Our drying and degassing lines need an absolute pressure transmitter: a gauge head that sits on a chamber port and reports the pressure to a display.
The chambers are vented with air, nitrogen or argon, and one reading has to mean the same with all of them.

1. It reads from 1 to 2000 mbar absolute, whatever the gas.
2. It works with our two-wire loop displays, which are scaled to 4 mA at zero and 20 mA at 2000 mbar and supply 12 to 30 V over the same two wires.
3. It fits a DN 16 KF port to ISO 2861 and comes with its centering ring. Our clamps need the neck bare up to 12 mm from the flange's face.
4. It survives 3 bar absolute when a vent valve sticks.
5. The gas side sees damp air and isopropanol vapour. Helium leakage stays below 1e-7 mbar l/s.
6. Nothing, the cable included, stands more than 100 mm from the flange's face. Apart from the cable, nothing reaches more than 35 mm from the port's axis.
7. It weighs under 450 g without cable, since it hangs on thin pipework.
8. It works at 0 to 60 °C and is splash-proof to IP44.
9. A technician can set zero and span with a screwdriver while the chamber stays under vacuum.
10. The cable is our screened two-core type, 4.7 mm over the jacket, with open ends. Neither a tug on it nor a 2 Nm twist of the housing may strain the connections inside.
11. We need 2,000 a year. This is a mid-priced instrument: cost matters, but a steady reading comes first.
12. The maker is a vacuum-instrument workshop. Its lathes have no tool for cutting grooves into an end face, and any mould must open straight, without side cores.

## Design

## One reading for every gas

A gauge that senses heat conduction reads each gas differently, so this one has to feel force. A diaphragm with a sealed vacuum behind it gives absolute pressure. It carries 0.2 MPa at full scale and 0.3 MPa when the vent valve sticks.

The hard end is 1 mbar. On the diaphragm chosen below, 1 mbar changes the surface stress by 0.75 × 0.0001 MPa × (12/0.5)² = 0.04 MPa, or about 0.13 microstrain. A foil strain gauge turns that into less than one part per million. The same 1 mbar moves the centre by 9 nm, or 6 nm averaged over a 14 mm electrode. Across a 44 µm gap that is about 140 parts per million of capacitance. I measure capacitance.

## Diaphragm and gap

The diaphragm is alumina, 0.5 mm thick and free over 24 mm. Alumina springs back without creep and stands the gases named. With a stiffness of 330 GPa the centre moves 18 µm at 2 bar and 27 µm at 3 bar. The edge stress at 3 bar is 0.75 × 0.3 × (12/0.5)² = 130 MPa, against a bending strength near 300 MPa. At 0.4 mm thickness the travel would be 35 µm at 2 bar, and at 3 bar the diaphragm would lie on the base. At 0.6 mm the signal drops by about 40%.

The gap must not depend on how far molten braze flows. The base therefore has a bare ceramic rim, ground 0.06 mm high, on which the diaphragm settles. Less two electrodes of 0.008 mm, that leaves 0.044 mm. A 0.04 mm ring of fine silver foil, centred inside the rim, seals the joint.

The base carries two electrodes of equal area, about 29 pF each. The inner one sees most of the bow and the outer ring little, so comparing them cancels much of what shifts both alike. Three headed Kovar pins lead out through the base. A getter pill under a brazed Kovar plug keeps the reference vacuum.

Both discs are fired ceramic, the diaphragm from tape and the base dry-pressed. The base's holes therefore run along the axis, and grinding brings both discs to size.

## Getting ceramic into steel

The body is stainless steel 304, turned from bar: KF flange, 16 mm neck, a cone, a 48 mm band, and the cell's pocket in the end face. Brazing the cell straight into it would save a seal. But over 32 mm and 800 K of cooling the steel shrinks about 0.25 mm more than the alumina, and would crack it or strain the diaphragm. An FKM O-ring, 26 x 2 mm, seals the cell instead.

The groove leaves 1.5 mm for the 2 mm cord, a 25% squeeze, and is 78% full (3.14 of 4.05 mm²). Its inner wall keeps the ring from being sucked inward. With no face-grooving tool on the lathe, the groove is milled, then lapped so that the marks run round the seal.

At roughly 2 N per mm over 88 mm of cord, the O-ring pushes the cell up with about 180 N. Under vacuum the air pushes it down with 0.1 MPa × 616 mm² = 62 N, so a fresh seal keeps the cell against its stop. FKM loses force with time and heat, so what an aged ring still gives at 0 °C is to be measured against those 62 N before release. At 3 bar the load outward is 180 + 123 = about 300 N.

A threaded ring could hold the cell, but it would turn on the stack as it tightens and stop at any angle. A flat brass retainer with three M2.5 screws pushes straight. Each screw sees 110 N at most, against about 1 kN of preload at 0.5 Nm (0.5 / (0.2 × 0.0025)). Between retainer and cell lies a spacer moulded in glass-filled PPS. Spacer, joint and O-ring lie over one another, so clamping hardly bends the diaphragm.

## Everything at a known angle

Pins must meet the board's holes, and the trimmers their openings. The spacer's tab keys the cell to a slot in the body. The retainer's screws sit at 0°, 125° and 235°, so it fits at one angle only, and it carries the standoffs for board and shield. Slot, tapped holes and the cover's keyway are milled in one set-up.

## Electronics on the loop's own current

The board has to live on less than the 4 mA that flows at zero. At 30 V and 20 mA the whole head turns 0.6 W into heat, so a thermistor glued to the cell's back corrects for temperature. The 40 mm FR4 board stands across the axis between brass standoffs. A tinned steel can, drawn in one stroke, screens it. Two 4 mm holes in its roof lead to the zero and span trimmers.

## Cable out sideways, cover in two halves

A cable leaving at the end would need 66 mm up to the can's screw heads, 2 mm of roof, about 8 mm of grip and 26 mm to bend: 102 mm, over the limit. It leaves sideways at 66.5 mm.

A one-piece cup would then need a side hole, hence a side core, and the cable threaded through before soldering. Turned in stainless with a 2 mm wall it would weigh about 140 g and take the head to some 490 g. I split the cover along the axis, through the cable's hole. Both halves are one polypropylene moulding joined by a 0.3 mm film hinge, which a straight-opening mould can make flat.

Two screws beside the cable close it. A bead inside grips a groove in the body while the seam is still 0.2 mm open, so the screws clamp the body and not just each other. A key on the rear half takes twist. Three ridges of 4.2 mm bore bite the 4.7 mm jacket. With the cover off, a tie round a bridge in the can's roof still holds the cable.

A twist of 2 Nm puts about 100 N on the key. If it were only as high as the bead, 2.8 mm, and had corners of 1.5 mm, the flat of its flank would take 27 MPa. Polypropylene yields at about 30 MPa at room temperature and at half of that at 60 °C. The key therefore runs on to just under the retainer, 4.6 mm high, and its corners are 1 mm. That gives 2.8 × 1.8 + 1.8 × 2.9 = 10.3 mm² of flat, and 10 MPa.

## Bought parts and assembly

O-rings, centering ring, getter, thermistor, standoffs, washers, screws, grommet, tie and cable are stock. A laser-cut polyester label goes on the band.

1. Hang the pins in the upturned base, add foil and diaphragm, and braze.
2. Add getter and plug, bake out in vacuum, and seal.
3. Load O-ring, cell and spacer into the body. Draw the retainer down and leak-test.
4. Fit the lower standoffs, thermistor, board and upper standoffs, and solder.
5. Thread the cable through grommet and can, solder it, then screw on the can and tie the cable.
6. Set zero and span, fold the cover shut, and add the label.

## Check against the brief

1. Range: 18 µm of travel in a 44 µm gap covers 2000 mbar, and no gas property enters. Steadiness at 1 mbar, where 9 nm counts, is to be tested.
2. Loop: to be tested, above all at 12 V. The circuit's current and voltage budget must be worked out first.
3. Port: met. The flange follows the standard, the centering ring is included, and the neck is bare to about 15 mm.
4. 3 bar: met by calculation for the cell, at 130 MPa and with 17 µm of gap left. Ceramic strength scatters, so cells need a proof test. A plain centering ring has nothing outside its O-ring, and a stuck vent valve could drive rubber and gas out at whoever stands by. The stock ring therefore comes with an outer support ring, flush with the flange's 30 mm rim. The squeezed O-ring fills 93% of the room inside it (1416 of 1525 mm³). Before release, the port's joint is to be tested with it at 3 bar in your clamps.
5. Gas side: met on materials, with only stainless steel, alumina and FKM exposed. Leakage is to be tested. Helium also permeates FKM when it stands against it for long. That share is to be worked out, and you are still to say at what helium pressure and for how long your limit applies.
6. Room: met, at 86 mm long and 31 mm from the axis at the cable collar.
7. Mass: met, at about 370 g.
8. Temperature and IP44: to be tested. The seam is lapped but has no gasket, which keeps the cover easy to open. If splash water reaches the board, the seam must get one.
9. Adjustment: access is met. Opening the cover leaves retainer and seal untouched. The trimmers' range has yet to be set against the cells' scatter.
10. Tug and twist: the cable is your 4.7 mm screened type, with open ends. The tug is to be tested, the twist is met by calculation. 2 Nm puts 10 MPa on the key's flank, against about 15 MPa at which polypropylene yields at 60 °C, and the clamped bead's friction is not counted. This holds for a twist by hand; under a lasting one the key would creep.
11. Volume: the processes suit 2,000 a year. Cost is not worked out.
12. Shop limits: met. The groove is milled, and cover and spacer need no side cores.

design.py (build123d, millimetres) builds the pieces and their assembly, and ends with product, the parts list, where each made piece names the folder of its shop programs. Its other words: joins: how the copies of a body hold; after: joints that move first; flexible: thin and springy; cables: drawn only; order: each copy with the way it comes from, and how far; stands: false if it is held, hung or bolted down; mounted: what a wall, door or bench holds; set: formed after fitting; along: threaded on before the wire is fixed; beside: lies by the product; yearly: how many are made in a year; spec: the ratings, loads, sizes and flows of such a product; harnesses: wires and cables with their ends, holds and runs, cut to length; fills: oil, gas, sand, potting or vacuum in a vessel, not drawn.

FILE: design.py
"""Capacitive absolute pressure transmitter: 1 to 2000 mbar, KF16 port, two-wire 4 to 20 mA."""
import math

from build123d import *


# Heights run along the gauge's own z from the flange's face; the cable leaves along its +x.
# Flange and centering ring: ISO 2861, DN 16 KF
FLANGE_D, FLANGE_RIM, FLANGE_TAPER = 30, 3, 15
RECESS_D, RECESS_DEPTH = 17.2, 2.5
RING_LIP_D, RING_BORE, RING_H, RING_WEB_D, RING_WEB = 17, 16, 8, 19.2, 3.9
KF_SEAL_BORE, KF_SEAL_CORD = 18, 5
SUPPORT_BORE = 29  # the support ring holds the O-ring at 3 bar, and leaves it room to spread when squeezed

# Body
NECK_D, NECK_FILLET, BAND_D, EDGE = 16, 1, 48, 0.3
NECK_Z = FLANGE_RIM + (FLANGE_D - NECK_D) / 2 * math.tan(math.radians(FLANGE_TAPER))
CONE_Z, BAND_Z, COVER_Z = 16, 25.5, 37
GROOVE_D, LAND_D, LAND_Z, BODY_H = 41.6, 43.8, 40, 42  # groove and land for the cover
KEYWAY_W, KEYWAY_Y, KEYWAY_DEPTH, SLOT_R = 8, 17.5, 4.9, 1  # the keyway takes a hand's twist from the cover
INLET_D, CHAMBER_DEPTH = 10, 0.8

# Measuring cell
CELL_D, FREE_D, JOINT_D, RIM_BORE = 32, 24, 30, 30.2  # the bare rim centres the foil and insulates it from the body
CELL_T, DIAPHRAGM_T = 5, 0.5  # the diaphragm bows 0.018 at 2000 mbar and 0.027 at 3 bar
RIM_H = 0.06  # ground to within 0.002; less two electrodes of 0.008 it leaves a gap of 0.044
BASE_T = CELL_T - DIAPHRAGM_T - RIM_H
FOIL_T = 0.04  # with both plated lands it just fills the joint
ELECTRODE_D, REFERENCE_BORE, REFERENCE_D, MOAT_DEPTH = 14, 16, 21, 0.3  # 29 pF each
RELIEF_D = 3.4  # the grinding wheel runs out in the middle
PIN_D, PIN_L, PIN_HOLE = 0.6, 22, 0.7
PIN_HEAD_D, PIN_HEAD_H, PIN_SEAT_D, PIN_SEAT_DEPTH = 1.1, 0.3, 1.3, 0.6  # sunk heads keep the pins out of the gap
PIN_X = (5, 9.3, 12.2)  # to the measuring, reference and moving electrode
PUMP_HOLE, PUMP_X, PLUG_D, PLUG_T = 0.7, -7.5, 6.5, 0.3
GETTER_D, GETTER_T, GETTER_DEPTH, SEAT_PLAY = 4, 2, 2.4, 0.1
NOTCH_W, NOTCH_X, NOTCH_DEPTH = 4, -14.5, 1.5

# Cell mounting
SPACER_D, SPACER_BORE, SPACER_T = 32.1, 26.4, 2
TAB_W, TAB_X, TAB_DROP = 3.9, -18, 1.2  # the spacer's tab keys the cell's notch to a slot in the body
SPACER_Z = BODY_H - SPACER_T
BASE_Z = SPACER_Z - BASE_T
CELL_Z = BASE_Z - RIM_H - DIAPHRAGM_T
SEAL_BORE, SEAL_CORD, SEAL_GROOVE_D = 26, 2, 31.4
SEAL_Z = CELL_Z - 0.75 * SEAL_CORD  # 25% squeeze: about 180 N hold the cell up against 62 N of air
POCKET_D, POCKET_Z = 32.2, CELL_Z - 0.2  # the ceramic never bears on steel
RETAINER_D, RETAINER_BORE, RETAINER_T = 41.3, 26.8, 6.5
BOLT_R, BOLT_ANGLES, BOLT_L = 18.4, (0, 125, 235), 10  # uneven, so that the retainer fits one way only
BOLT_DEPTH, BOLT_DRILL_DEPTH = 4.5, 6

# Electronics
THREAD_D, THREAD_PITCH, THREAD_SINK, CLEAR_HOLE = 2.5, 0.45, 3, 2.7  # M2.5
POST_R, POST_COUNT, POST_AF, POST_H, POST_STUD, POST_DEPTH = 15.9, 3, 5, 6, 6, 4.5
WASHER_D, WASHER_T = 6, 0.5
POST_Z = BODY_H + RETAINER_T
BOARD_D, BOARD_T, BOARD_PIN_HOLE = 40, 1.6, 1
BOARD_Z = POST_Z + POST_H
UPPER_POST_Z = BOARD_Z + BOARD_T + WASHER_T
NTC_D, NTC_H, NTC_L, NTC_WIRE, NTC_PITCH, NTC_HOLE = 3.4, 4, 17.5, 0.4, 2.5, 0.8
LEADS_X, LEADS_PITCH = -4, 2.5  # the cable's pads and the grommet over them
TRIMMERS, TRIMMER_HOLE = ((-1.5, -15), (-9, -10.5)), 4  # zero and span, set through the can with the cover open
CAN_BORE, CAN_T, CAN_RADIUS, CAN_HOLE, CAN_Z = 41.6, 0.8, 2, 2.9, 43  # slips over the retainer and is screwed to the upper standoffs
ROOF_Z = UPPER_POST_Z + POST_H + CAN_T
CAN_H = ROOF_Z - CAN_Z
TIE_X, TIE_SPAN, TIE_SLOT_L, TIE_SLOT_W = 12.5, 6, 4.5, 2  # the bridge between two slots holds the cable while the cover is open
GROMMET_D, GROMMET_HOLE, GROMMET_BORE, GROMMET_LIP, GROMMET_GROOVE = 12, 8, 5, 1.8, 1

# Cover: two half shells on a film hinge
COVER_H, WALL, COVER_FILLET, DRAFT = 49, 2, 1, 0.6
SEAM_GAP = 0.2  # still open when the bead touches, so that the screws clamp the body
BEAD_BORE, BEAD_H = 41.6, 2.8  # clamped on the groove's floor, and wedged between its flanks by the draft
KEY_W, KEY_Y, KEY_H = 7.9, 17.6, 4.6  # up to just under the retainer: 2 Nm put 10 MPa on its flank
LAP_T, LAP_H, PLAY = 0.9, 1.2, 0.05  # splash lip in the seam
RIB_X, RIB_FILLET, FILM_T, FILM_R = 26, 0.5, 0.3, 0.5
LUG_X, LUG_FOOT_X, LUG_T, EAR_R = 30.5, 25, 1.2, 3.6
CABLE_Z, COLLAR_D, COLLAR_BORE = 66.5, 11, 5.6
GRIP_D, GRIP_R, GRIP_X, GRIP_PITCH, GRIP_COUNT = 4.2, 0.8, 24.7, 1.8, 3  # ridges squeeze the bare jacket by 11%, or 15% with the seam shut
SCREW_X, SCREW_SPAN, BOSS_D, FRONT_BOSS_H = 26.5, 26, 6.4, 5.5
WEB_T, WEB_STEP, HOOP_D, HOOP_W = 1.3, 0.5, 13.4, 2
SCREW_D, SCREW_CLEAR, SCREW_PILOT, REAR_BOSS_H = 2.9, 3.3, 2.3, 8
LABEL_L, LABEL_W, LABEL_T, LABEL_CORNER, LABEL_TURN = 32, 8.5, 0.15, 1, -44

# Cable
CABLE_D, SLEEVE_L, TAIL_L, CORE_L = 4.7, 23.2, 16, 35
SLEEVE_X, JACKET_X, LEAD_L = 27.3, 7, 24  # where sleeve and jacket end in the cover, and the cores beyond

ROLL = 36
GAUGE = Pos(0, 0, BAND_D / 2) * Rot(-90, 0, 0) * Rot(0, 0, ROLL)
COVER_PLACE = GAUGE * Pos(0, 0, COVER_Z) * Rot(90, 0, 0)
RING_PLACE = Pos(1.5, -29, RING_H / 2)
SLEEVE_END, SLEEVE_WAY = [42, 58.5, 2.7], [0.75, -0.65, 0]
COIL_R, COIL_TURNS = 29.5, 2
COIL_PLACE, COIL_STEP = Pos(55, 32, 2.5) * Rot(0, 0, -10) * Rot(0, -39, 0), Vector(10, -10, 0)

UP = (Align.CENTER, Align.CENTER, Align.MIN)
DOWN = (Align.CENTER, Align.CENTER, Align.MAX)
FOOT = (Align.CENTER, Align.MIN)
INWARD = (Align.MAX, Align.CENTER)
SEAM = Plane.XY.offset(SEAM_GAP / 2)
ROOM_D, ROOM_H = BAND_D - 2 * WALL, COVER_H - WALL - BEAD_H
COLLAR_Y, RIB_L = CABLE_Z - COVER_Z, COVER_H - COVER_FILLET
BOSSES = [(SCREW_X, COLLAR_Y + side * SCREW_SPAN / 2) for side in (-1, 1)]
COLLAR, GRIP = (Pos(x, COLLAR_Y) * Rot(0, 90, 0) for x in (SCREW_X, GRIP_X))
POSTS = PolarLocations(POST_R, POST_COUNT, start_angle=180).locations
BOLTS = [Rot(0, 0, angle) * Pos(BOLT_R, 0) for angle in BOLT_ANGLES]
NTC_LEADS = [(0, side * NTC_PITCH / 2) for side in (-1, 1)]
TIE_SLOTS = [(TIE_X, side * TIE_SPAN / 2) for side in (-1, 1)]


def corners(section, *places):
    """The corners of a half section at these (diameter, height)."""
    return [section.vertices().sort_by_distance((d / 2, z, 0))[0] for d, z in places]


def make_body():
    with BuildPart() as body:
        with BuildSketch(Plane.XZ) as section:
            outside = [(RECESS_D, 0), (FLANGE_D, 0), (FLANGE_D, FLANGE_RIM), (NECK_D, NECK_Z), (NECK_D, CONE_Z),
                       (BAND_D, BAND_Z), (BAND_D, COVER_Z), (GROOVE_D, COVER_Z), (GROOVE_D, LAND_Z), (LAND_D, LAND_Z), (LAND_D, BODY_H)]
            inside = [(POCKET_D, BODY_H), (POCKET_D, POCKET_Z), (FREE_D, POCKET_Z),
                      (INLET_D, POCKET_Z - CHAMBER_DEPTH), (INLET_D, RECESS_DEPTH), (RECESS_D, RECESS_DEPTH)]
            Polygon([(d / 2, z) for d, z in outside + inside], align=None)
            fillet(corners(section, (NECK_D, NECK_Z), (NECK_D, CONE_Z)), NECK_FILLET)
            chamfer(corners(section, (FLANGE_D, 0), (RECESS_D, 0), (BAND_D, COVER_Z), (LAND_D, BODY_H), (POCKET_D, BODY_H)), EDGE)
        revolve(axis=Axis.Z)
        with BuildSketch(Plane.XY.offset(SEAL_Z)):  # its inner wall holds the O-ring against vacuum
            Circle(SEAL_GROOVE_D / 2)
            Circle(SEAL_BORE / 2, mode=Mode.SUBTRACT)
        extrude(amount=SEAL_CORD, mode=Mode.SUBTRACT)
        top = Plane.XY.offset(BODY_H)
        with BuildSketch(top), Locations((0, KEYWAY_Y + KEYWAY_W / 2)):
            RectangleRounded(KEYWAY_W, KEYWAY_W, SLOT_R)
        extrude(amount=-KEYWAY_DEPTH, mode=Mode.SUBTRACT)
        with BuildSketch(top):  # slot for the spacer's tab
            RectangleRounded(SLOT_R - TAB_X, NOTCH_W, SLOT_R, align=INWARD)
        extrude(amount=-SPACER_T - NOTCH_DEPTH, mode=Mode.SUBTRACT)
        with Locations(top), Locations(BOLTS):
            CounterSinkHole(THREAD_D / 2, THREAD_SINK / 2, BOLT_DEPTH, counter_sink_angle=90)
            Hole((THREAD_D - THREAD_PITCH) / 2, BOLT_DRILL_DEPTH)
    return body.part


def washer(outside, bore, thickness):
    with BuildPart() as ring:
        with BuildSketch():
            Circle(outside / 2)
            Circle(bore / 2, mode=Mode.SUBTRACT)
        extrude(amount=thickness)
    return ring.part


def make_diaphragm():
    """Bare toward the gas. Its upper face bears the moving electrode and the joint's land; a bare ring between them stops the braze."""
    with BuildPart() as diaphragm:
        Cylinder(CELL_D / 2, DIAPHRAGM_T, align=UP)
    return diaphragm.part


def make_joining_ring():
    """Seals the reference vacuum and leads the moving electrode to the outer pin."""
    return washer(JOINT_D, FREE_D, FOIL_T)


def make_cell_base(stock=0):
    """Two moats part the underside into measuring electrode, reference electrode and the joint's land.
    The diaphragm settles on the raised rim round them, so that ceramic sets the gap, and not the molten braze."""
    with BuildPart() as base:
        with Locations((0, 0, -RIM_H - stock)):
            Cylinder(CELL_D / 2 + stock, RIM_H + BASE_T + 2 * stock, align=UP)
            Cylinder(RIM_BORE / 2 - stock, RIM_H, align=UP, mode=Mode.SUBTRACT)
        with BuildSketch():
            Circle(FREE_D / 2)
            Circle(REFERENCE_D / 2, mode=Mode.SUBTRACT)
            Circle(REFERENCE_BORE / 2)
            Circle(ELECTRODE_D / 2, mode=Mode.SUBTRACT)
            Circle(RELIEF_D / 2)
        extrude(amount=MOAT_DEPTH, both=True, mode=Mode.SUBTRACT)
        with Locations([Pos(x, 0, -stock) * Rot(180, 0, 0) for x in PIN_X]):
            CounterBoreHole(PIN_HOLE / 2, PIN_SEAT_D / 2, PIN_SEAT_DEPTH + stock)
        with Locations((PUMP_X, 0, BASE_T + stock)):  # the getter's pocket and the plug's seat
            CounterBoreHole(PUMP_HOLE / 2, GETTER_D / 2 + SEAT_PLAY, GETTER_DEPTH + stock)
            Hole(PLUG_D / 2 + SEAT_PLAY, PLUG_T + stock)
        with BuildSketch(Plane.XY.offset(BASE_T - NOTCH_DEPTH)), Locations((NOTCH_X, 0)):
            Rectangle(NOTCH_W, NOTCH_W, align=INWARD)
        extrude(amount=BASE_T, mode=Mode.SUBTRACT)
    return base.part


def make_lead_pin():
    with BuildPart() as pin:
        Cylinder(PIN_D / 2, PIN_L, align=UP)
        Cylinder(PIN_HEAD_D / 2, PIN_HEAD_H, align=UP)
    return pin.part


def make_vacuum_plug():
    with BuildPart() as plug:
        Cylinder(PLUG_D / 2, PLUG_T, align=UP)
    return plug.part


def make_getter():
    with BuildPart() as getter:
        Cylinder(GETTER_D / 2, GETTER_T, align=UP)
    return getter.part


def make_thermistor():
    with BuildPart() as thermistor:
        Cylinder(NTC_D / 2, NTC_H, align=UP)
        fillet(thermistor.edges().sort_by(Axis.Z)[0], NTC_WIRE)
        with BuildSketch(Plane.XY.offset(NTC_H)), Locations(NTC_LEADS):
            Circle(NTC_WIRE / 2)
        extrude(amount=NTC_L - NTC_H)
    return thermistor.part


def make_spacer():
    """It hangs from its flat upper face."""
    with BuildPart() as spacer:
        with BuildSketch():
            Circle(SPACER_D / 2)
            Circle(SPACER_BORE / 2, mode=Mode.SUBTRACT)
        extrude(amount=-SPACER_T, taper=DRAFT)
        with BuildSketch(), Locations((NOTCH_X - 2 * SEAT_PLAY, 0)):
            Rectangle(NOTCH_X - 2 * SEAT_PLAY - TAB_X, TAB_W, align=INWARD)
        extrude(amount=-SPACER_T - TAB_DROP, taper=DRAFT)
    return spacer.part


def make_retainer():
    """Bolted flat on the body: nothing turns on cell or seal, and its standoffs stand at a known angle to the pins."""
    with BuildPart() as retainer:
        Cylinder(RETAINER_D / 2, RETAINER_T, align=UP)
        chamfer(retainer.edges().filter_by(GeomType.CIRCLE), EDGE)
        Hole(RETAINER_BORE / 2)
        with Locations((0, 0, RETAINER_T)), Locations(POSTS):
            CounterSinkHole(THREAD_D / 2, THREAD_SINK / 2, counter_sink_angle=90)
        with Locations(BOLTS):
            Hole(CLEAR_HOLE / 2)
    return retainer.part


def make_board():
    with BuildPart() as board:
        Cylinder(BOARD_D / 2, BOARD_T, align=UP)
        with Locations(POSTS):
            Hole(CLEAR_HOLE / 2)
        with Locations([(x, 0) for x in PIN_X]):
            Hole(BOARD_PIN_HOLE / 2)
        with Locations(NTC_LEADS):
            Hole(NTC_HOLE / 2)
    return board.part


def can_form(skin):
    """The room inside the can, grown by skin."""
    with BuildPart() as form:
        Cylinder(CAN_BORE / 2 + skin, CAN_H - CAN_T + skin, align=UP)
        fillet(form.edges().sort_by(Axis.Z)[-1], CAN_RADIUS + skin)
    return form.part


def make_shield_can():
    with BuildPart() as can:
        add(can_form(CAN_T))
        add(can_form(0), mode=Mode.SUBTRACT)
        with Locations((LEADS_X, 0)):
            Hole(GROMMET_HOLE / 2)
        with Locations(*TRIMMERS):
            Hole(TRIMMER_HOLE / 2)
        with Locations(POSTS):
            Hole(CAN_HOLE / 2)
        with BuildSketch(), Locations(TIE_SLOTS):
            SlotOverall(TIE_SLOT_L, TIE_SLOT_W)
        extrude(amount=CAN_H, mode=Mode.SUBTRACT)
    return can.part


def cover_form(boss_h):
    """The solid outside of a half cover. It lies on its seam, with the gauge's axis along y."""
    with BuildPart() as form:
        with BuildSketch(Plane.ZX):
            Circle(BAND_D / 2)
        extrude(amount=COVER_H)
        with BuildSketch(Plane.YZ), Locations((COLLAR_Y, 0)):  # cable collar
            Circle(COLLAR_D / 2)
        extrude(amount=LUG_X)
        with Locations(COLLAR):
            Cylinder(HOOP_D / 2, HOOP_W)
        with BuildSketch(SEAM):
            Rectangle(2 * LUG_X, COVER_H, align=FOOT)
        extrude(amount=BAND_D / 2, taper=DRAFT, mode=Mode.INTERSECT)
        fillet(form.faces().sort_by(Axis.Y)[-1].edges().filter_by(GeomType.LINE, reverse=True), COVER_FILLET)
        root, tip = (BAND_D - WALL) / 2, SCREW_X + EAR_R
        (_, low), (_, high) = BOSSES
        with BuildSketch(SEAM) as lugs:  # screw lug and hinge rib
            Polygon((root, 0), (LUG_FOOT_X, 0), (tip, low - EAR_R / 2), (tip, high + EAR_R), (root, high + EAR_R), align=None)
            fillet(lugs.vertices().group_by(Axis.X)[-1], EAR_R)
            with Locations((-RIB_X, 0)):
                Rectangle(RIB_X - root, RIB_L, align=Align.MIN)
        extrude(amount=LUG_T, taper=DRAFT)
        fillet(form.edges().sort_by_distance((-RIB_X, RIB_L / 2, LUG_T))[0], RIB_FILLET)
        with BuildSketch(SEAM), Locations(BOSSES):
            Circle(BOSS_D / 2)
        extrude(amount=boss_h, taper=DRAFT)
        with BuildSketch(SEAM), Locations((SCREW_X, COLLAR_Y)):  # web from boss to boss
            Rectangle(WEB_T, SCREW_SPAN)
        extrude(amount=boss_h - WEB_STEP, taper=DRAFT)
        with BuildSketch(SEAM), Locations(BOSSES):  # webs to the wall
            Rectangle(BOSS_D, WEB_T, align=(Align.MAX, Align.CENTER))
        extrude(amount=boss_h - WEB_STEP, taper=DRAFT)
    return form.part


def key_form():
    """The key that enters the body's keyway, with draft on its upper face."""
    with BuildPart() as key:
        with BuildSketch(Plane.ZX), Locations((KEY_Y + KEY_W / 2, 0)):
            RectangleRounded(KEY_W, KEY_W, SLOT_R)
        extrude(amount=COVER_H)
        with BuildSketch(), Locations((0, KEY_H)):
            Rectangle(BAND_D, COVER_H, align=FOOT)
        extrude(amount=BAND_D, taper=DRAFT, mode=Mode.SUBTRACT)
    return key.part


def cover_shell(boss_h, screw_hole, keyed=False):
    """What both halves share: room, bead, cable channel and screw holes."""
    with BuildPart() as room:
        with BuildSketch(Plane.ZX):
            Circle(ROOM_D / 2)
        extrude(amount=COVER_H)
        with BuildSketch(), Locations((0, BEAD_H)):
            Rectangle(BAND_D, ROOM_H, align=FOOT)
        extrude(amount=BAND_D / 2, taper=DRAFT, mode=Mode.INTERSECT)
        fillet(room.faces().sort_by(Axis.Y)[-1].edges().filter_by(GeomType.LINE, reverse=True), WALL / 4)
        with BuildSketch(Plane.ZX):
            Circle(BEAD_BORE / 2)
        extrude(amount=2 * BEAD_H)
        if keyed:
            add(key_form(), mode=Mode.SUBTRACT)
        with Locations(COLLAR):
            Cylinder(COLLAR_BORE / 2, COLLAR_D)
        with GridLocations(GRIP_PITCH, 0, GRIP_COUNT, 1), Locations(GRIP):
            Torus(GRIP_D / 2 + GRIP_R, GRIP_R, mode=Mode.SUBTRACT)
    with BuildPart() as shell:
        add(cover_form(boss_h))
        add(room.part, mode=Mode.SUBTRACT)
        with BuildSketch(SEAM), Locations(BOSSES):
            Circle(screw_hole / 2)
        extrude(amount=boss_h, taper=DRAFT, mode=Mode.SUBTRACT)
    return shell.part


def front_half():
    with BuildPart() as half:
        add(cover_shell(FRONT_BOSS_H, SCREW_CLEAR))
        with BuildSketch(SEAM), Locations((0, BEAD_H + PLAY)):  # rebate for the splash lip
            Rectangle(ROOM_D + 2 * (LAP_T + PLAY), ROOM_H + LAP_T, align=FOOT)
        extrude(amount=LAP_H + PLAY, mode=Mode.SUBTRACT)
    return half.part


def rear_half():
    with BuildPart() as half:
        add(cover_shell(REAR_BOSS_H, SCREW_PILOT, keyed=True))
        with BuildSketch(SEAM):  # splash lip
            with Locations((0, BEAD_H + 2 * PLAY)):
                Rectangle(ROOM_D + 2 * LAP_T, ROOM_H - 2 * PLAY + LAP_T, align=FOOT)
            Rectangle(ROOM_D, BEAD_H + ROOM_H, align=FOOT, mode=Mode.SUBTRACT)
            with Locations((ROOM_D / 2, COLLAR_Y)):
                Rectangle(COLLAR_BORE, COLLAR_BORE, mode=Mode.SUBTRACT)
        extrude(amount=-LAP_H)
    return half.part.mirror(Plane.XY)


def make_cover():
    """Moulded open in one piece, and folded shut round the body."""
    with BuildPart() as cover:
        add([front_half(), rear_half()])
        with BuildSketch(Plane.XZ), Locations((PLAY - RIB_X, 0)):  # film hinge
            Circle(FILM_R + FILM_T / 2)
            Circle(FILM_R - FILM_T / 2, mode=Mode.SUBTRACT)
            Rectangle(WALL, WALL, align=INWARD, mode=Mode.INTERSECT)
        extrude(amount=-RIB_L)
    return cover.part


def make_label():
    chord = BAND_D * math.sin(LABEL_L / (BAND_D + LABEL_T))
    with BuildPart() as patch:
        Cylinder(BAND_D / 2, 3 * LABEL_W)
        with BuildSketch(Plane.XZ):
            RectangleRounded(chord, LABEL_W, LABEL_CORNER, align=FOOT)
        extrude(amount=BAND_D, mode=Mode.INTERSECT)
    with BuildPart() as label:
        thicken(patch.faces().sort_by(Axis.Y)[0], LABEL_T)
    return label.part


def make_o_ring(bore, cord):
    with BuildPart() as ring:
        Torus((bore + cord) / 2, cord / 2)
    return ring.part


def make_centering_ring():
    with BuildPart() as ring:
        Cylinder(RING_LIP_D / 2, RING_H)
        Cylinder(RING_WEB_D / 2, RING_WEB)
        add(make_o_ring(KF_SEAL_BORE, KF_SEAL_CORD), mode=Mode.SUBTRACT)
        Hole(RING_BORE / 2)
    return ring.part


def make_standoff():
    with BuildPart() as standoff:
        with BuildSketch():
            RegularPolygon(POST_AF / 2, 6, major_radius=False, rotation=30)
        extrude(amount=POST_H)
        Cylinder(THREAD_D / 2, POST_STUD, align=DOWN)
        with Locations((0, 0, POST_H)):
            Hole(THREAD_D / 2, POST_DEPTH)
    return standoff.part


def make_pan_screw(d, length, head_d, head_h, point):
    with BuildPart() as screw:
        Cylinder(head_d / 2, head_h, align=UP)
        fillet(screw.edges().sort_by(Axis.Z)[-1], head_h / 2)
        Cylinder(d / 2, length, align=DOWN)
        chamfer(screw.edges().sort_by(Axis.Z)[0], point)
        with BuildSketch(Plane.XY.offset(head_h)):  # cross recess
            Rectangle(d, d / 4)
            Rectangle(d / 4, d)
        extrude(amount=-d / 2, mode=Mode.SUBTRACT)
    return screw.part


def make_cap_screw(d, length, head_d, socket_af):
    with BuildPart() as screw:
        Cylinder(head_d / 2, d, align=UP)
        Cylinder(d / 2, length, align=DOWN)
        chamfer(screw.edges().sort_by(Axis.Z)[0], EDGE)
        with BuildSketch(Plane.XY.offset(d)):
            RegularPolygon(socket_af / 2, 6, major_radius=False)
        extrude(amount=-d / 2, mode=Mode.SUBTRACT)
    return screw.part


def make_grommet():
    with BuildPart() as grommet:
        with Locations([(0, 0, side * (GROMMET_GROOVE + GROMMET_LIP) / 2) for side in (-1, 1)]):
            Cylinder(GROMMET_D / 2, GROMMET_LIP)
        fillet(grommet.edges().filter_by(GeomType.CIRCLE), 0.4 * GROMMET_LIP)
        Cylinder(GROMMET_HOLE / 2, GROMMET_GROOVE)
        Hole(GROMMET_BORE / 2)
        rims = grommet.edges(Select.LAST).filter_by(GeomType.CIRCLE).sort_by(Axis.Z)
        fillet([rims[0], rims[-1]], 0.2 * GROMMET_LIP)
    return grommet.part


def at(x, y, z):
    return GAUGE * Pos(x, y, z)


def point(x, y, z):
    return list(at(x, y, z).position)


def way(x, y, z):
    return list(at(x, y, z).position - GAUGE.position)


def copies(piece, count):
    return [f"{piece}-{i + 1}" for i in range(count)]


if __name__ == "__main__":
    pin, standoff, wave_washer = make_lead_pin(), make_standoff(), washer(WASHER_D, CLEAR_HOLE, WASHER_T)
    retainer_screw = make_cap_screw(THREAD_D, BOLT_L, head_d=4.5, socket_af=2)
    can_screw = make_pan_screw(THREAD_D, length=5, head_d=5, head_h=2.1, point=0.3)
    cover_screw = make_pan_screw(SCREW_D, length=13, head_d=5.5, head_h=2.4, point=1)
    assembly = Compound(children=[
        GAUGE * make_body(),  # Body-1
        at(0, 0, (SEAL_Z + CELL_Z) / 2) * make_o_ring(SEAL_BORE, SEAL_CORD),  # Cell O-ring-1
        at(0, 0, CELL_Z) * make_diaphragm(),  # Diaphragm-1
        at(0, 0, BASE_Z - (RIM_H + FOIL_T) / 2) * make_joining_ring(),  # Joining ring-1
        at(0, 0, BASE_Z) * make_cell_base(),  # Cell base-1
        *[at(x, 0, BASE_Z + PIN_SEAT_DEPTH - PIN_HEAD_H) * pin for x in PIN_X],  # Lead pin
        at(PUMP_X, 0, SPACER_Z - GETTER_DEPTH) * make_getter(),  # Getter-1
        at(PUMP_X, 0, SPACER_Z - PLUG_T) * make_vacuum_plug(),  # Vacuum plug-1
        at(0, 0, SPACER_Z) * make_thermistor(),  # Thermistor-1
        at(0, 0, BODY_H) * make_spacer(),  # Spacer-1
        at(0, 0, BODY_H) * make_retainer(),  # Retainer-1
        *[at(0, 0, POST_Z) * bolt * retainer_screw for bolt in BOLTS],  # Retainer screw
        *[at(0, 0, z) * post * standoff for z in (POST_Z, UPPER_POST_Z) for post in POSTS],  # Standoff
        at(0, 0, BOARD_Z) * make_board(),  # Board-1
        *[at(0, 0, z) * post * wave_washer for z in (BOARD_Z + BOARD_T, ROOF_Z) for post in POSTS],  # Wave washer
        at(0, 0, CAN_Z) * make_shield_can(),  # Shield can-1
        *[at(0, 0, ROOF_Z + WASHER_T) * post * can_screw for post in POSTS],  # Can screw
        at(LEADS_X, 0, ROOF_Z - CAN_T / 2) * make_grommet(),  # Grommet-1
        COVER_PLACE * make_cover(),  # Cover-1
        *[COVER_PLACE * SEAM.location * Pos(x, y, FRONT_BOSS_H) * cover_screw for x, y in BOSSES],  # Cover screw
        at(0, 0, (BAND_Z + COVER_Z - LABEL_W) / 2) * Rot(0, 0, LABEL_TURN) * make_label(),  # Label-1
        RING_PLACE * make_centering_ring(),  # Centering ring-1
        RING_PLACE * make_o_ring(KF_SEAL_BORE, KF_SEAL_CORD),  # Flange O-ring-1
        RING_PLACE * Pos(0, 0, -RING_H / 2) * washer(FLANGE_D, SUPPORT_BORE, RING_WEB),  # Support ring-1
    ])

AXIS, PORT, FRONT, REAR, OUTWARD = way(0, 0, 1), way(0, 0, -1), way(0, -1, 0), way(0, 1, 0), way(1, 0, 0)
PINS, STANDOFFS, WASHERS = copies("Lead pin", len(PIN_X)), copies("Standoff", 2 * POST_COUNT), copies("Wave washer", 2 * POST_COUNT)
TIE_Z = ROOF_Z + CABLE_D / 2
KF_RING = "centering ring DN 16 ISO-KF with outer support ring, 304 with FKM O-ring 18 x 5"
COIL = [list((COIL_PLACE * Pos(0, 0, COIL_R) * Rot(-turn, 0, 0) * Pos(0, 0, -COIL_R)).position + COIL_STEP * turn / 360)
        for turn in range(0, 360 * COIL_TURNS + 1, 30)]
TAIL = Vector(COIL[-1]) - (0, TAIL_L, 0)
WETTED = ["Body-1", "Diaphragm-1", "Cell O-ring-1", "Centering ring-1", "Flange O-ring-1"]
CORES = [("LOOP+", "1", "red"), ("LOOP-", "2", "blue"), ("CASE", "3", "black")]  # the third is no core but the sleeved screen

product = {
    "name": "Capacitive absolute pressure transmitter, 1 to 2000 mbar, KF16",
    "yearly": 2000,
    "pieces": {
        "Body": {"folder": "body", "material": "stainless steel 304", "finish": "stainless"},
        "Diaphragm": {"folder": "diaphragm", "material": "ceramic Al2O3", "finish": "white ceramic"},
        "Joining ring": {"folder": "joining_ring", "material": "fine silver", "finish": "silver"},
        "Cell base": {"folder": "cell_base", "material": "ceramic Al2O3", "finish": "white ceramic"},
        "Lead pin": {"folder": "lead_pin", "material": "nickel alloy Kovar", "finish": "nickel"},
        "Vacuum plug": {"folder": "vacuum_plug", "material": "nickel alloy Kovar", "finish": "nickel"},
        "Spacer": {"folder": "spacer", "material": "PPS-GF40", "finish": "brown plastic"},
        "Retainer": {"folder": "retainer", "material": "brass C360", "finish": "brass"},
        "Board": {"folder": "board", "material": "FR4", "finish": "green plastic"},
        "Shield can": {"folder": "shield_can", "material": "steel DC01", "finish": "tin"},
        "Cover": {"folder": "cover", "material": "PP", "finish": "black plastic", "set": True},
        "Label": {"folder": "label", "material": "PET", "finish": "#e4e2d8 plastic"},
        "Centering ring": {"bought": KF_RING, "material": "stainless steel 304", "finish": "stainless", "grams": 2.5},
        "Flange O-ring": {"bought": KF_RING, "material": "rubber FKM", "finish": "#4a3a2c rubber", "grams": 2.6},
        "Support ring": {"bought": KF_RING, "material": "stainless steel 304", "finish": "stainless", "grams": 1.4},
        "Cell O-ring": {"bought": "ORING 26x2", "material": "rubber FKM", "finish": "#4a3a2c rubber"},
        "Getter": {"bought": "sintered porous titanium getter, pill 4 x 2", "material": "titanium", "finish": "blackened steel", "grams": 0.07},
        "Thermistor": {"bought": "NTC thermistor 10k 1%, bead 3.4, radial leads", "material": "epoxy", "finish": "grey plastic", "grams": 0.1},
        "Standoff": {"bought": "male-female hexagon standoff M2.5 x 6 + 6, 5 across flats, brass", "material": "brass", "finish": "brass", "grams": 1.15,
                     "threads": [{"male": True, "d": THREAD_D, "pitch": THREAD_PITCH, "from": [0, 0, -1.5 * THREAD_PITCH], "to": [0, 0, -POST_STUD]},
                                 {"male": False, "d": THREAD_D, "pitch": THREAD_PITCH, "from": [0, 0, POST_H], "to": [0, 0, POST_H - POST_DEPTH]}]},
        "Wave washer": {"bought": "DIN137 M2.5"},
        "Retainer screw": {"bought": "ISO4762 M2.5x10"},
        "Can screw": {"bought": "ISO7045 M2.5x5"},
        "Cover screw": {"bought": "TAPPING 2.9x13"},
        "Grommet": {"bought": "rubber grommet for an 8 mm hole, 8 x 5, 1 mm panel", "material": "rubber", "finish": "black rubber", "grams": 0.48, "flexible": True},
    },
    "joins": [
        ["Diaphragm-1", "Joining ring-1", "braze"], ["Joining ring-1", "Cell base-1", "braze"], ["Vacuum plug-1", "Cell base-1", "braze"],
        *[[name, "Cell base-1", "braze"] for name in PINS], *[[name, "Board-1", "solder"] for name in PINS],
        ["Thermistor-1", "Cell base-1", "glue"], ["Thermistor-1", "Board-1", "solder"],
        ["Grommet-1", "Shield can-1", "snap"], ["Cover-1", "Body-1", "clamp"], ["Label-1", "Body-1", "glue"],
    ],
    "order": [
        {"group": "cell", "steps": [
            {"put": ["Cell base-1"]},
            {"put": PINS, "from": PORT, "travel": 25},
            {"put": ["Joining ring-1"], "from": PORT, "travel": 10},
            {"put": ["Diaphragm-1"], "from": PORT, "travel": 10},
            {"put": ["Getter-1"], "from": AXIS, "travel": 25},
            # it lies ajar on an open ring of Ag-Cu-In while the cell bakes out in vacuum; 730 C seals it and activates the getter
            {"put": ["Vacuum plug-1"], "from": AXIS, "travel": 25}]},
        {"put": ["Body-1"]},
        {"put": ["Cell O-ring-1"], "from": AXIS, "travel": 25},
        {"put": ["@cell"], "from": AXIS, "travel": 25},  # its notch toward the body's slot
        {"put": ["Spacer-1"], "from": AXIS, "travel": 25},
        {"put": ["Retainer-1"], "from": AXIS, "travel": 25},
        {"put": copies("Retainer screw", len(BOLTS)), "from": AXIS, "travel": 25},  # drawn down in turn, to 0.5 Nm
        {"put": STANDOFFS[:POST_COUNT], "from": AXIS, "travel": 25},
        {"put": ["Thermistor-1"], "from": AXIS, "travel": 25},
        {"put": ["Board-1"], "from": AXIS, "travel": 15},
        {"put": WASHERS[:POST_COUNT], "from": AXIS, "travel": 15},
        {"put": STANDOFFS[POST_COUNT:], "from": AXIS, "travel": 15},
        {"group": "shield", "steps": [{"put": ["Shield can-1"]}, {"put": ["Grommet-1"], "from": AXIS, "travel": 10}]},  # folded in
        {"put": ["@shield"], "from": AXIS, "travel": 25},  # it slides down the cable before the sleeves are shrunk on
        {"put": WASHERS[POST_COUNT:], "from": AXIS, "travel": 15},
        {"put": copies("Can screw", POST_COUNT), "from": AXIS, "travel": 15},
        {"put": ["Cover-1"], "from": REAR, "travel": 60},  # open; then its front half is folded over
        {"put": copies("Cover screw", len(BOSSES)), "from": FRONT, "travel": 35},
        {"put": ["Label-1"], "from": [0, 0, 1], "travel": 15},
        {"put": ["Centering ring-1", "Flange O-ring-1", "Support ring-1"], "from": [0, -1, 0], "travel": 10},
    ],
    "harnesses": [{
        "name": "Loop cable", "after": STANDOFFS[-1],
        "ends": {"board": {"board": "Board-1", "ref": "J1", "out": AXIS},
                 "head": {"by": "strip", "at": point(JACKET_X, 0, TIE_Z), "along": OUTWARD},
                 "tail": {"by": "strip", "at": list(TAIL), "along": [0, -1, 0]},
                 "display": {"by": "open", "at": list(TAIL - (0, CORE_L, 0)), "out": [0, 1, 0], "row": [1, 0, 0], "pitch": 5}},
        "holds": {"tie": {"tie": "Shield can-1", "at": point(TIE_X, 0, TIE_Z), "along": OUTWARD, "after": "Can screw-1"},
                  "collar": {"by": "Cover-1", "at": point(GRIP_X, 0, CABLE_Z), "along": OUTWARD, "after": "Cover-1"},
                  "mouth": {"at": point(SLEEVE_X, 0, CABLE_Z), "along": OUTWARD},
                  "sleeve": {"at": SLEEVE_END, "along": SLEEVE_WAY},
                  "coil": {"at": COIL[-1], "along": [0, -1, 0]}},
        "runs": [["board", LEAD_L, point(LEADS_X, 0, ROOF_Z), "head"],
                 ["head", TIE_X - JACKET_X, "tie", GRIP_X - TIE_X, "collar", SLEEVE_X - GRIP_X, "mouth"],
                 {"via": ["mouth", SLEEVE_L, "sleeve"], "cover": "shrink"},
                 {"via": ["sleeve", 0, *COIL[:-1], "coil"], "dressed": True},
                 {"via": ["coil", TAIL_L, "tail"], "cover": "shrink"},
                 ["tail", CORE_L, "display"]],
        "wires": [[net, f"{a}.{pin}", f"{b}.{pin}", f"0.25 mm2 {colour}", 0.03]
                  for net, pin, colour in CORES for a, b in (("board", "head"), ("tail", "display"))],
        "cables": [{"kind": "2x0.25 screened cable", "d": CABLE_D, "from": "head", "to": "tail",
                    "cores": [[net, pin, pin, colour, 0.03] for net, pin, colour in CORES]}]}],
    "fills": [{"in": "Cell base-1", "of": "vacuum", "litres": 0.00006}],  # between base and diaphragm
    "stands": False,
    "mounted": ["Body-1"],
    "beside": ["Centering ring-1", "Flange O-ring-1", "Support ring-1"],
    "spec": {
        "mates": [["Body-1", "KF16 flange", point(0, 0, 0), PORT], ["Centering ring-1", "KF16 ring"]],
        "vacuum": WETTED, "wetted": WETTED,
        # all pressures are absolute, as the diaphragm feels them; the body's wall bears 1 bar less
        "mbar": 1, "bar": 2, "bake_c": 70, "range_c": [0, 60], "grams": 370, "volts": 30, "watts": 1.5, "ip": 44,
        "loads": [{"in": "Body-1", "bar": 3}],
        "flows": [{"of": "air", "bar": 2, "in": point(0, 0, 1), "out": point(0, 0, SEAL_Z), "bore": INLET_D}],  # a dead end at the diaphragm
    },
}
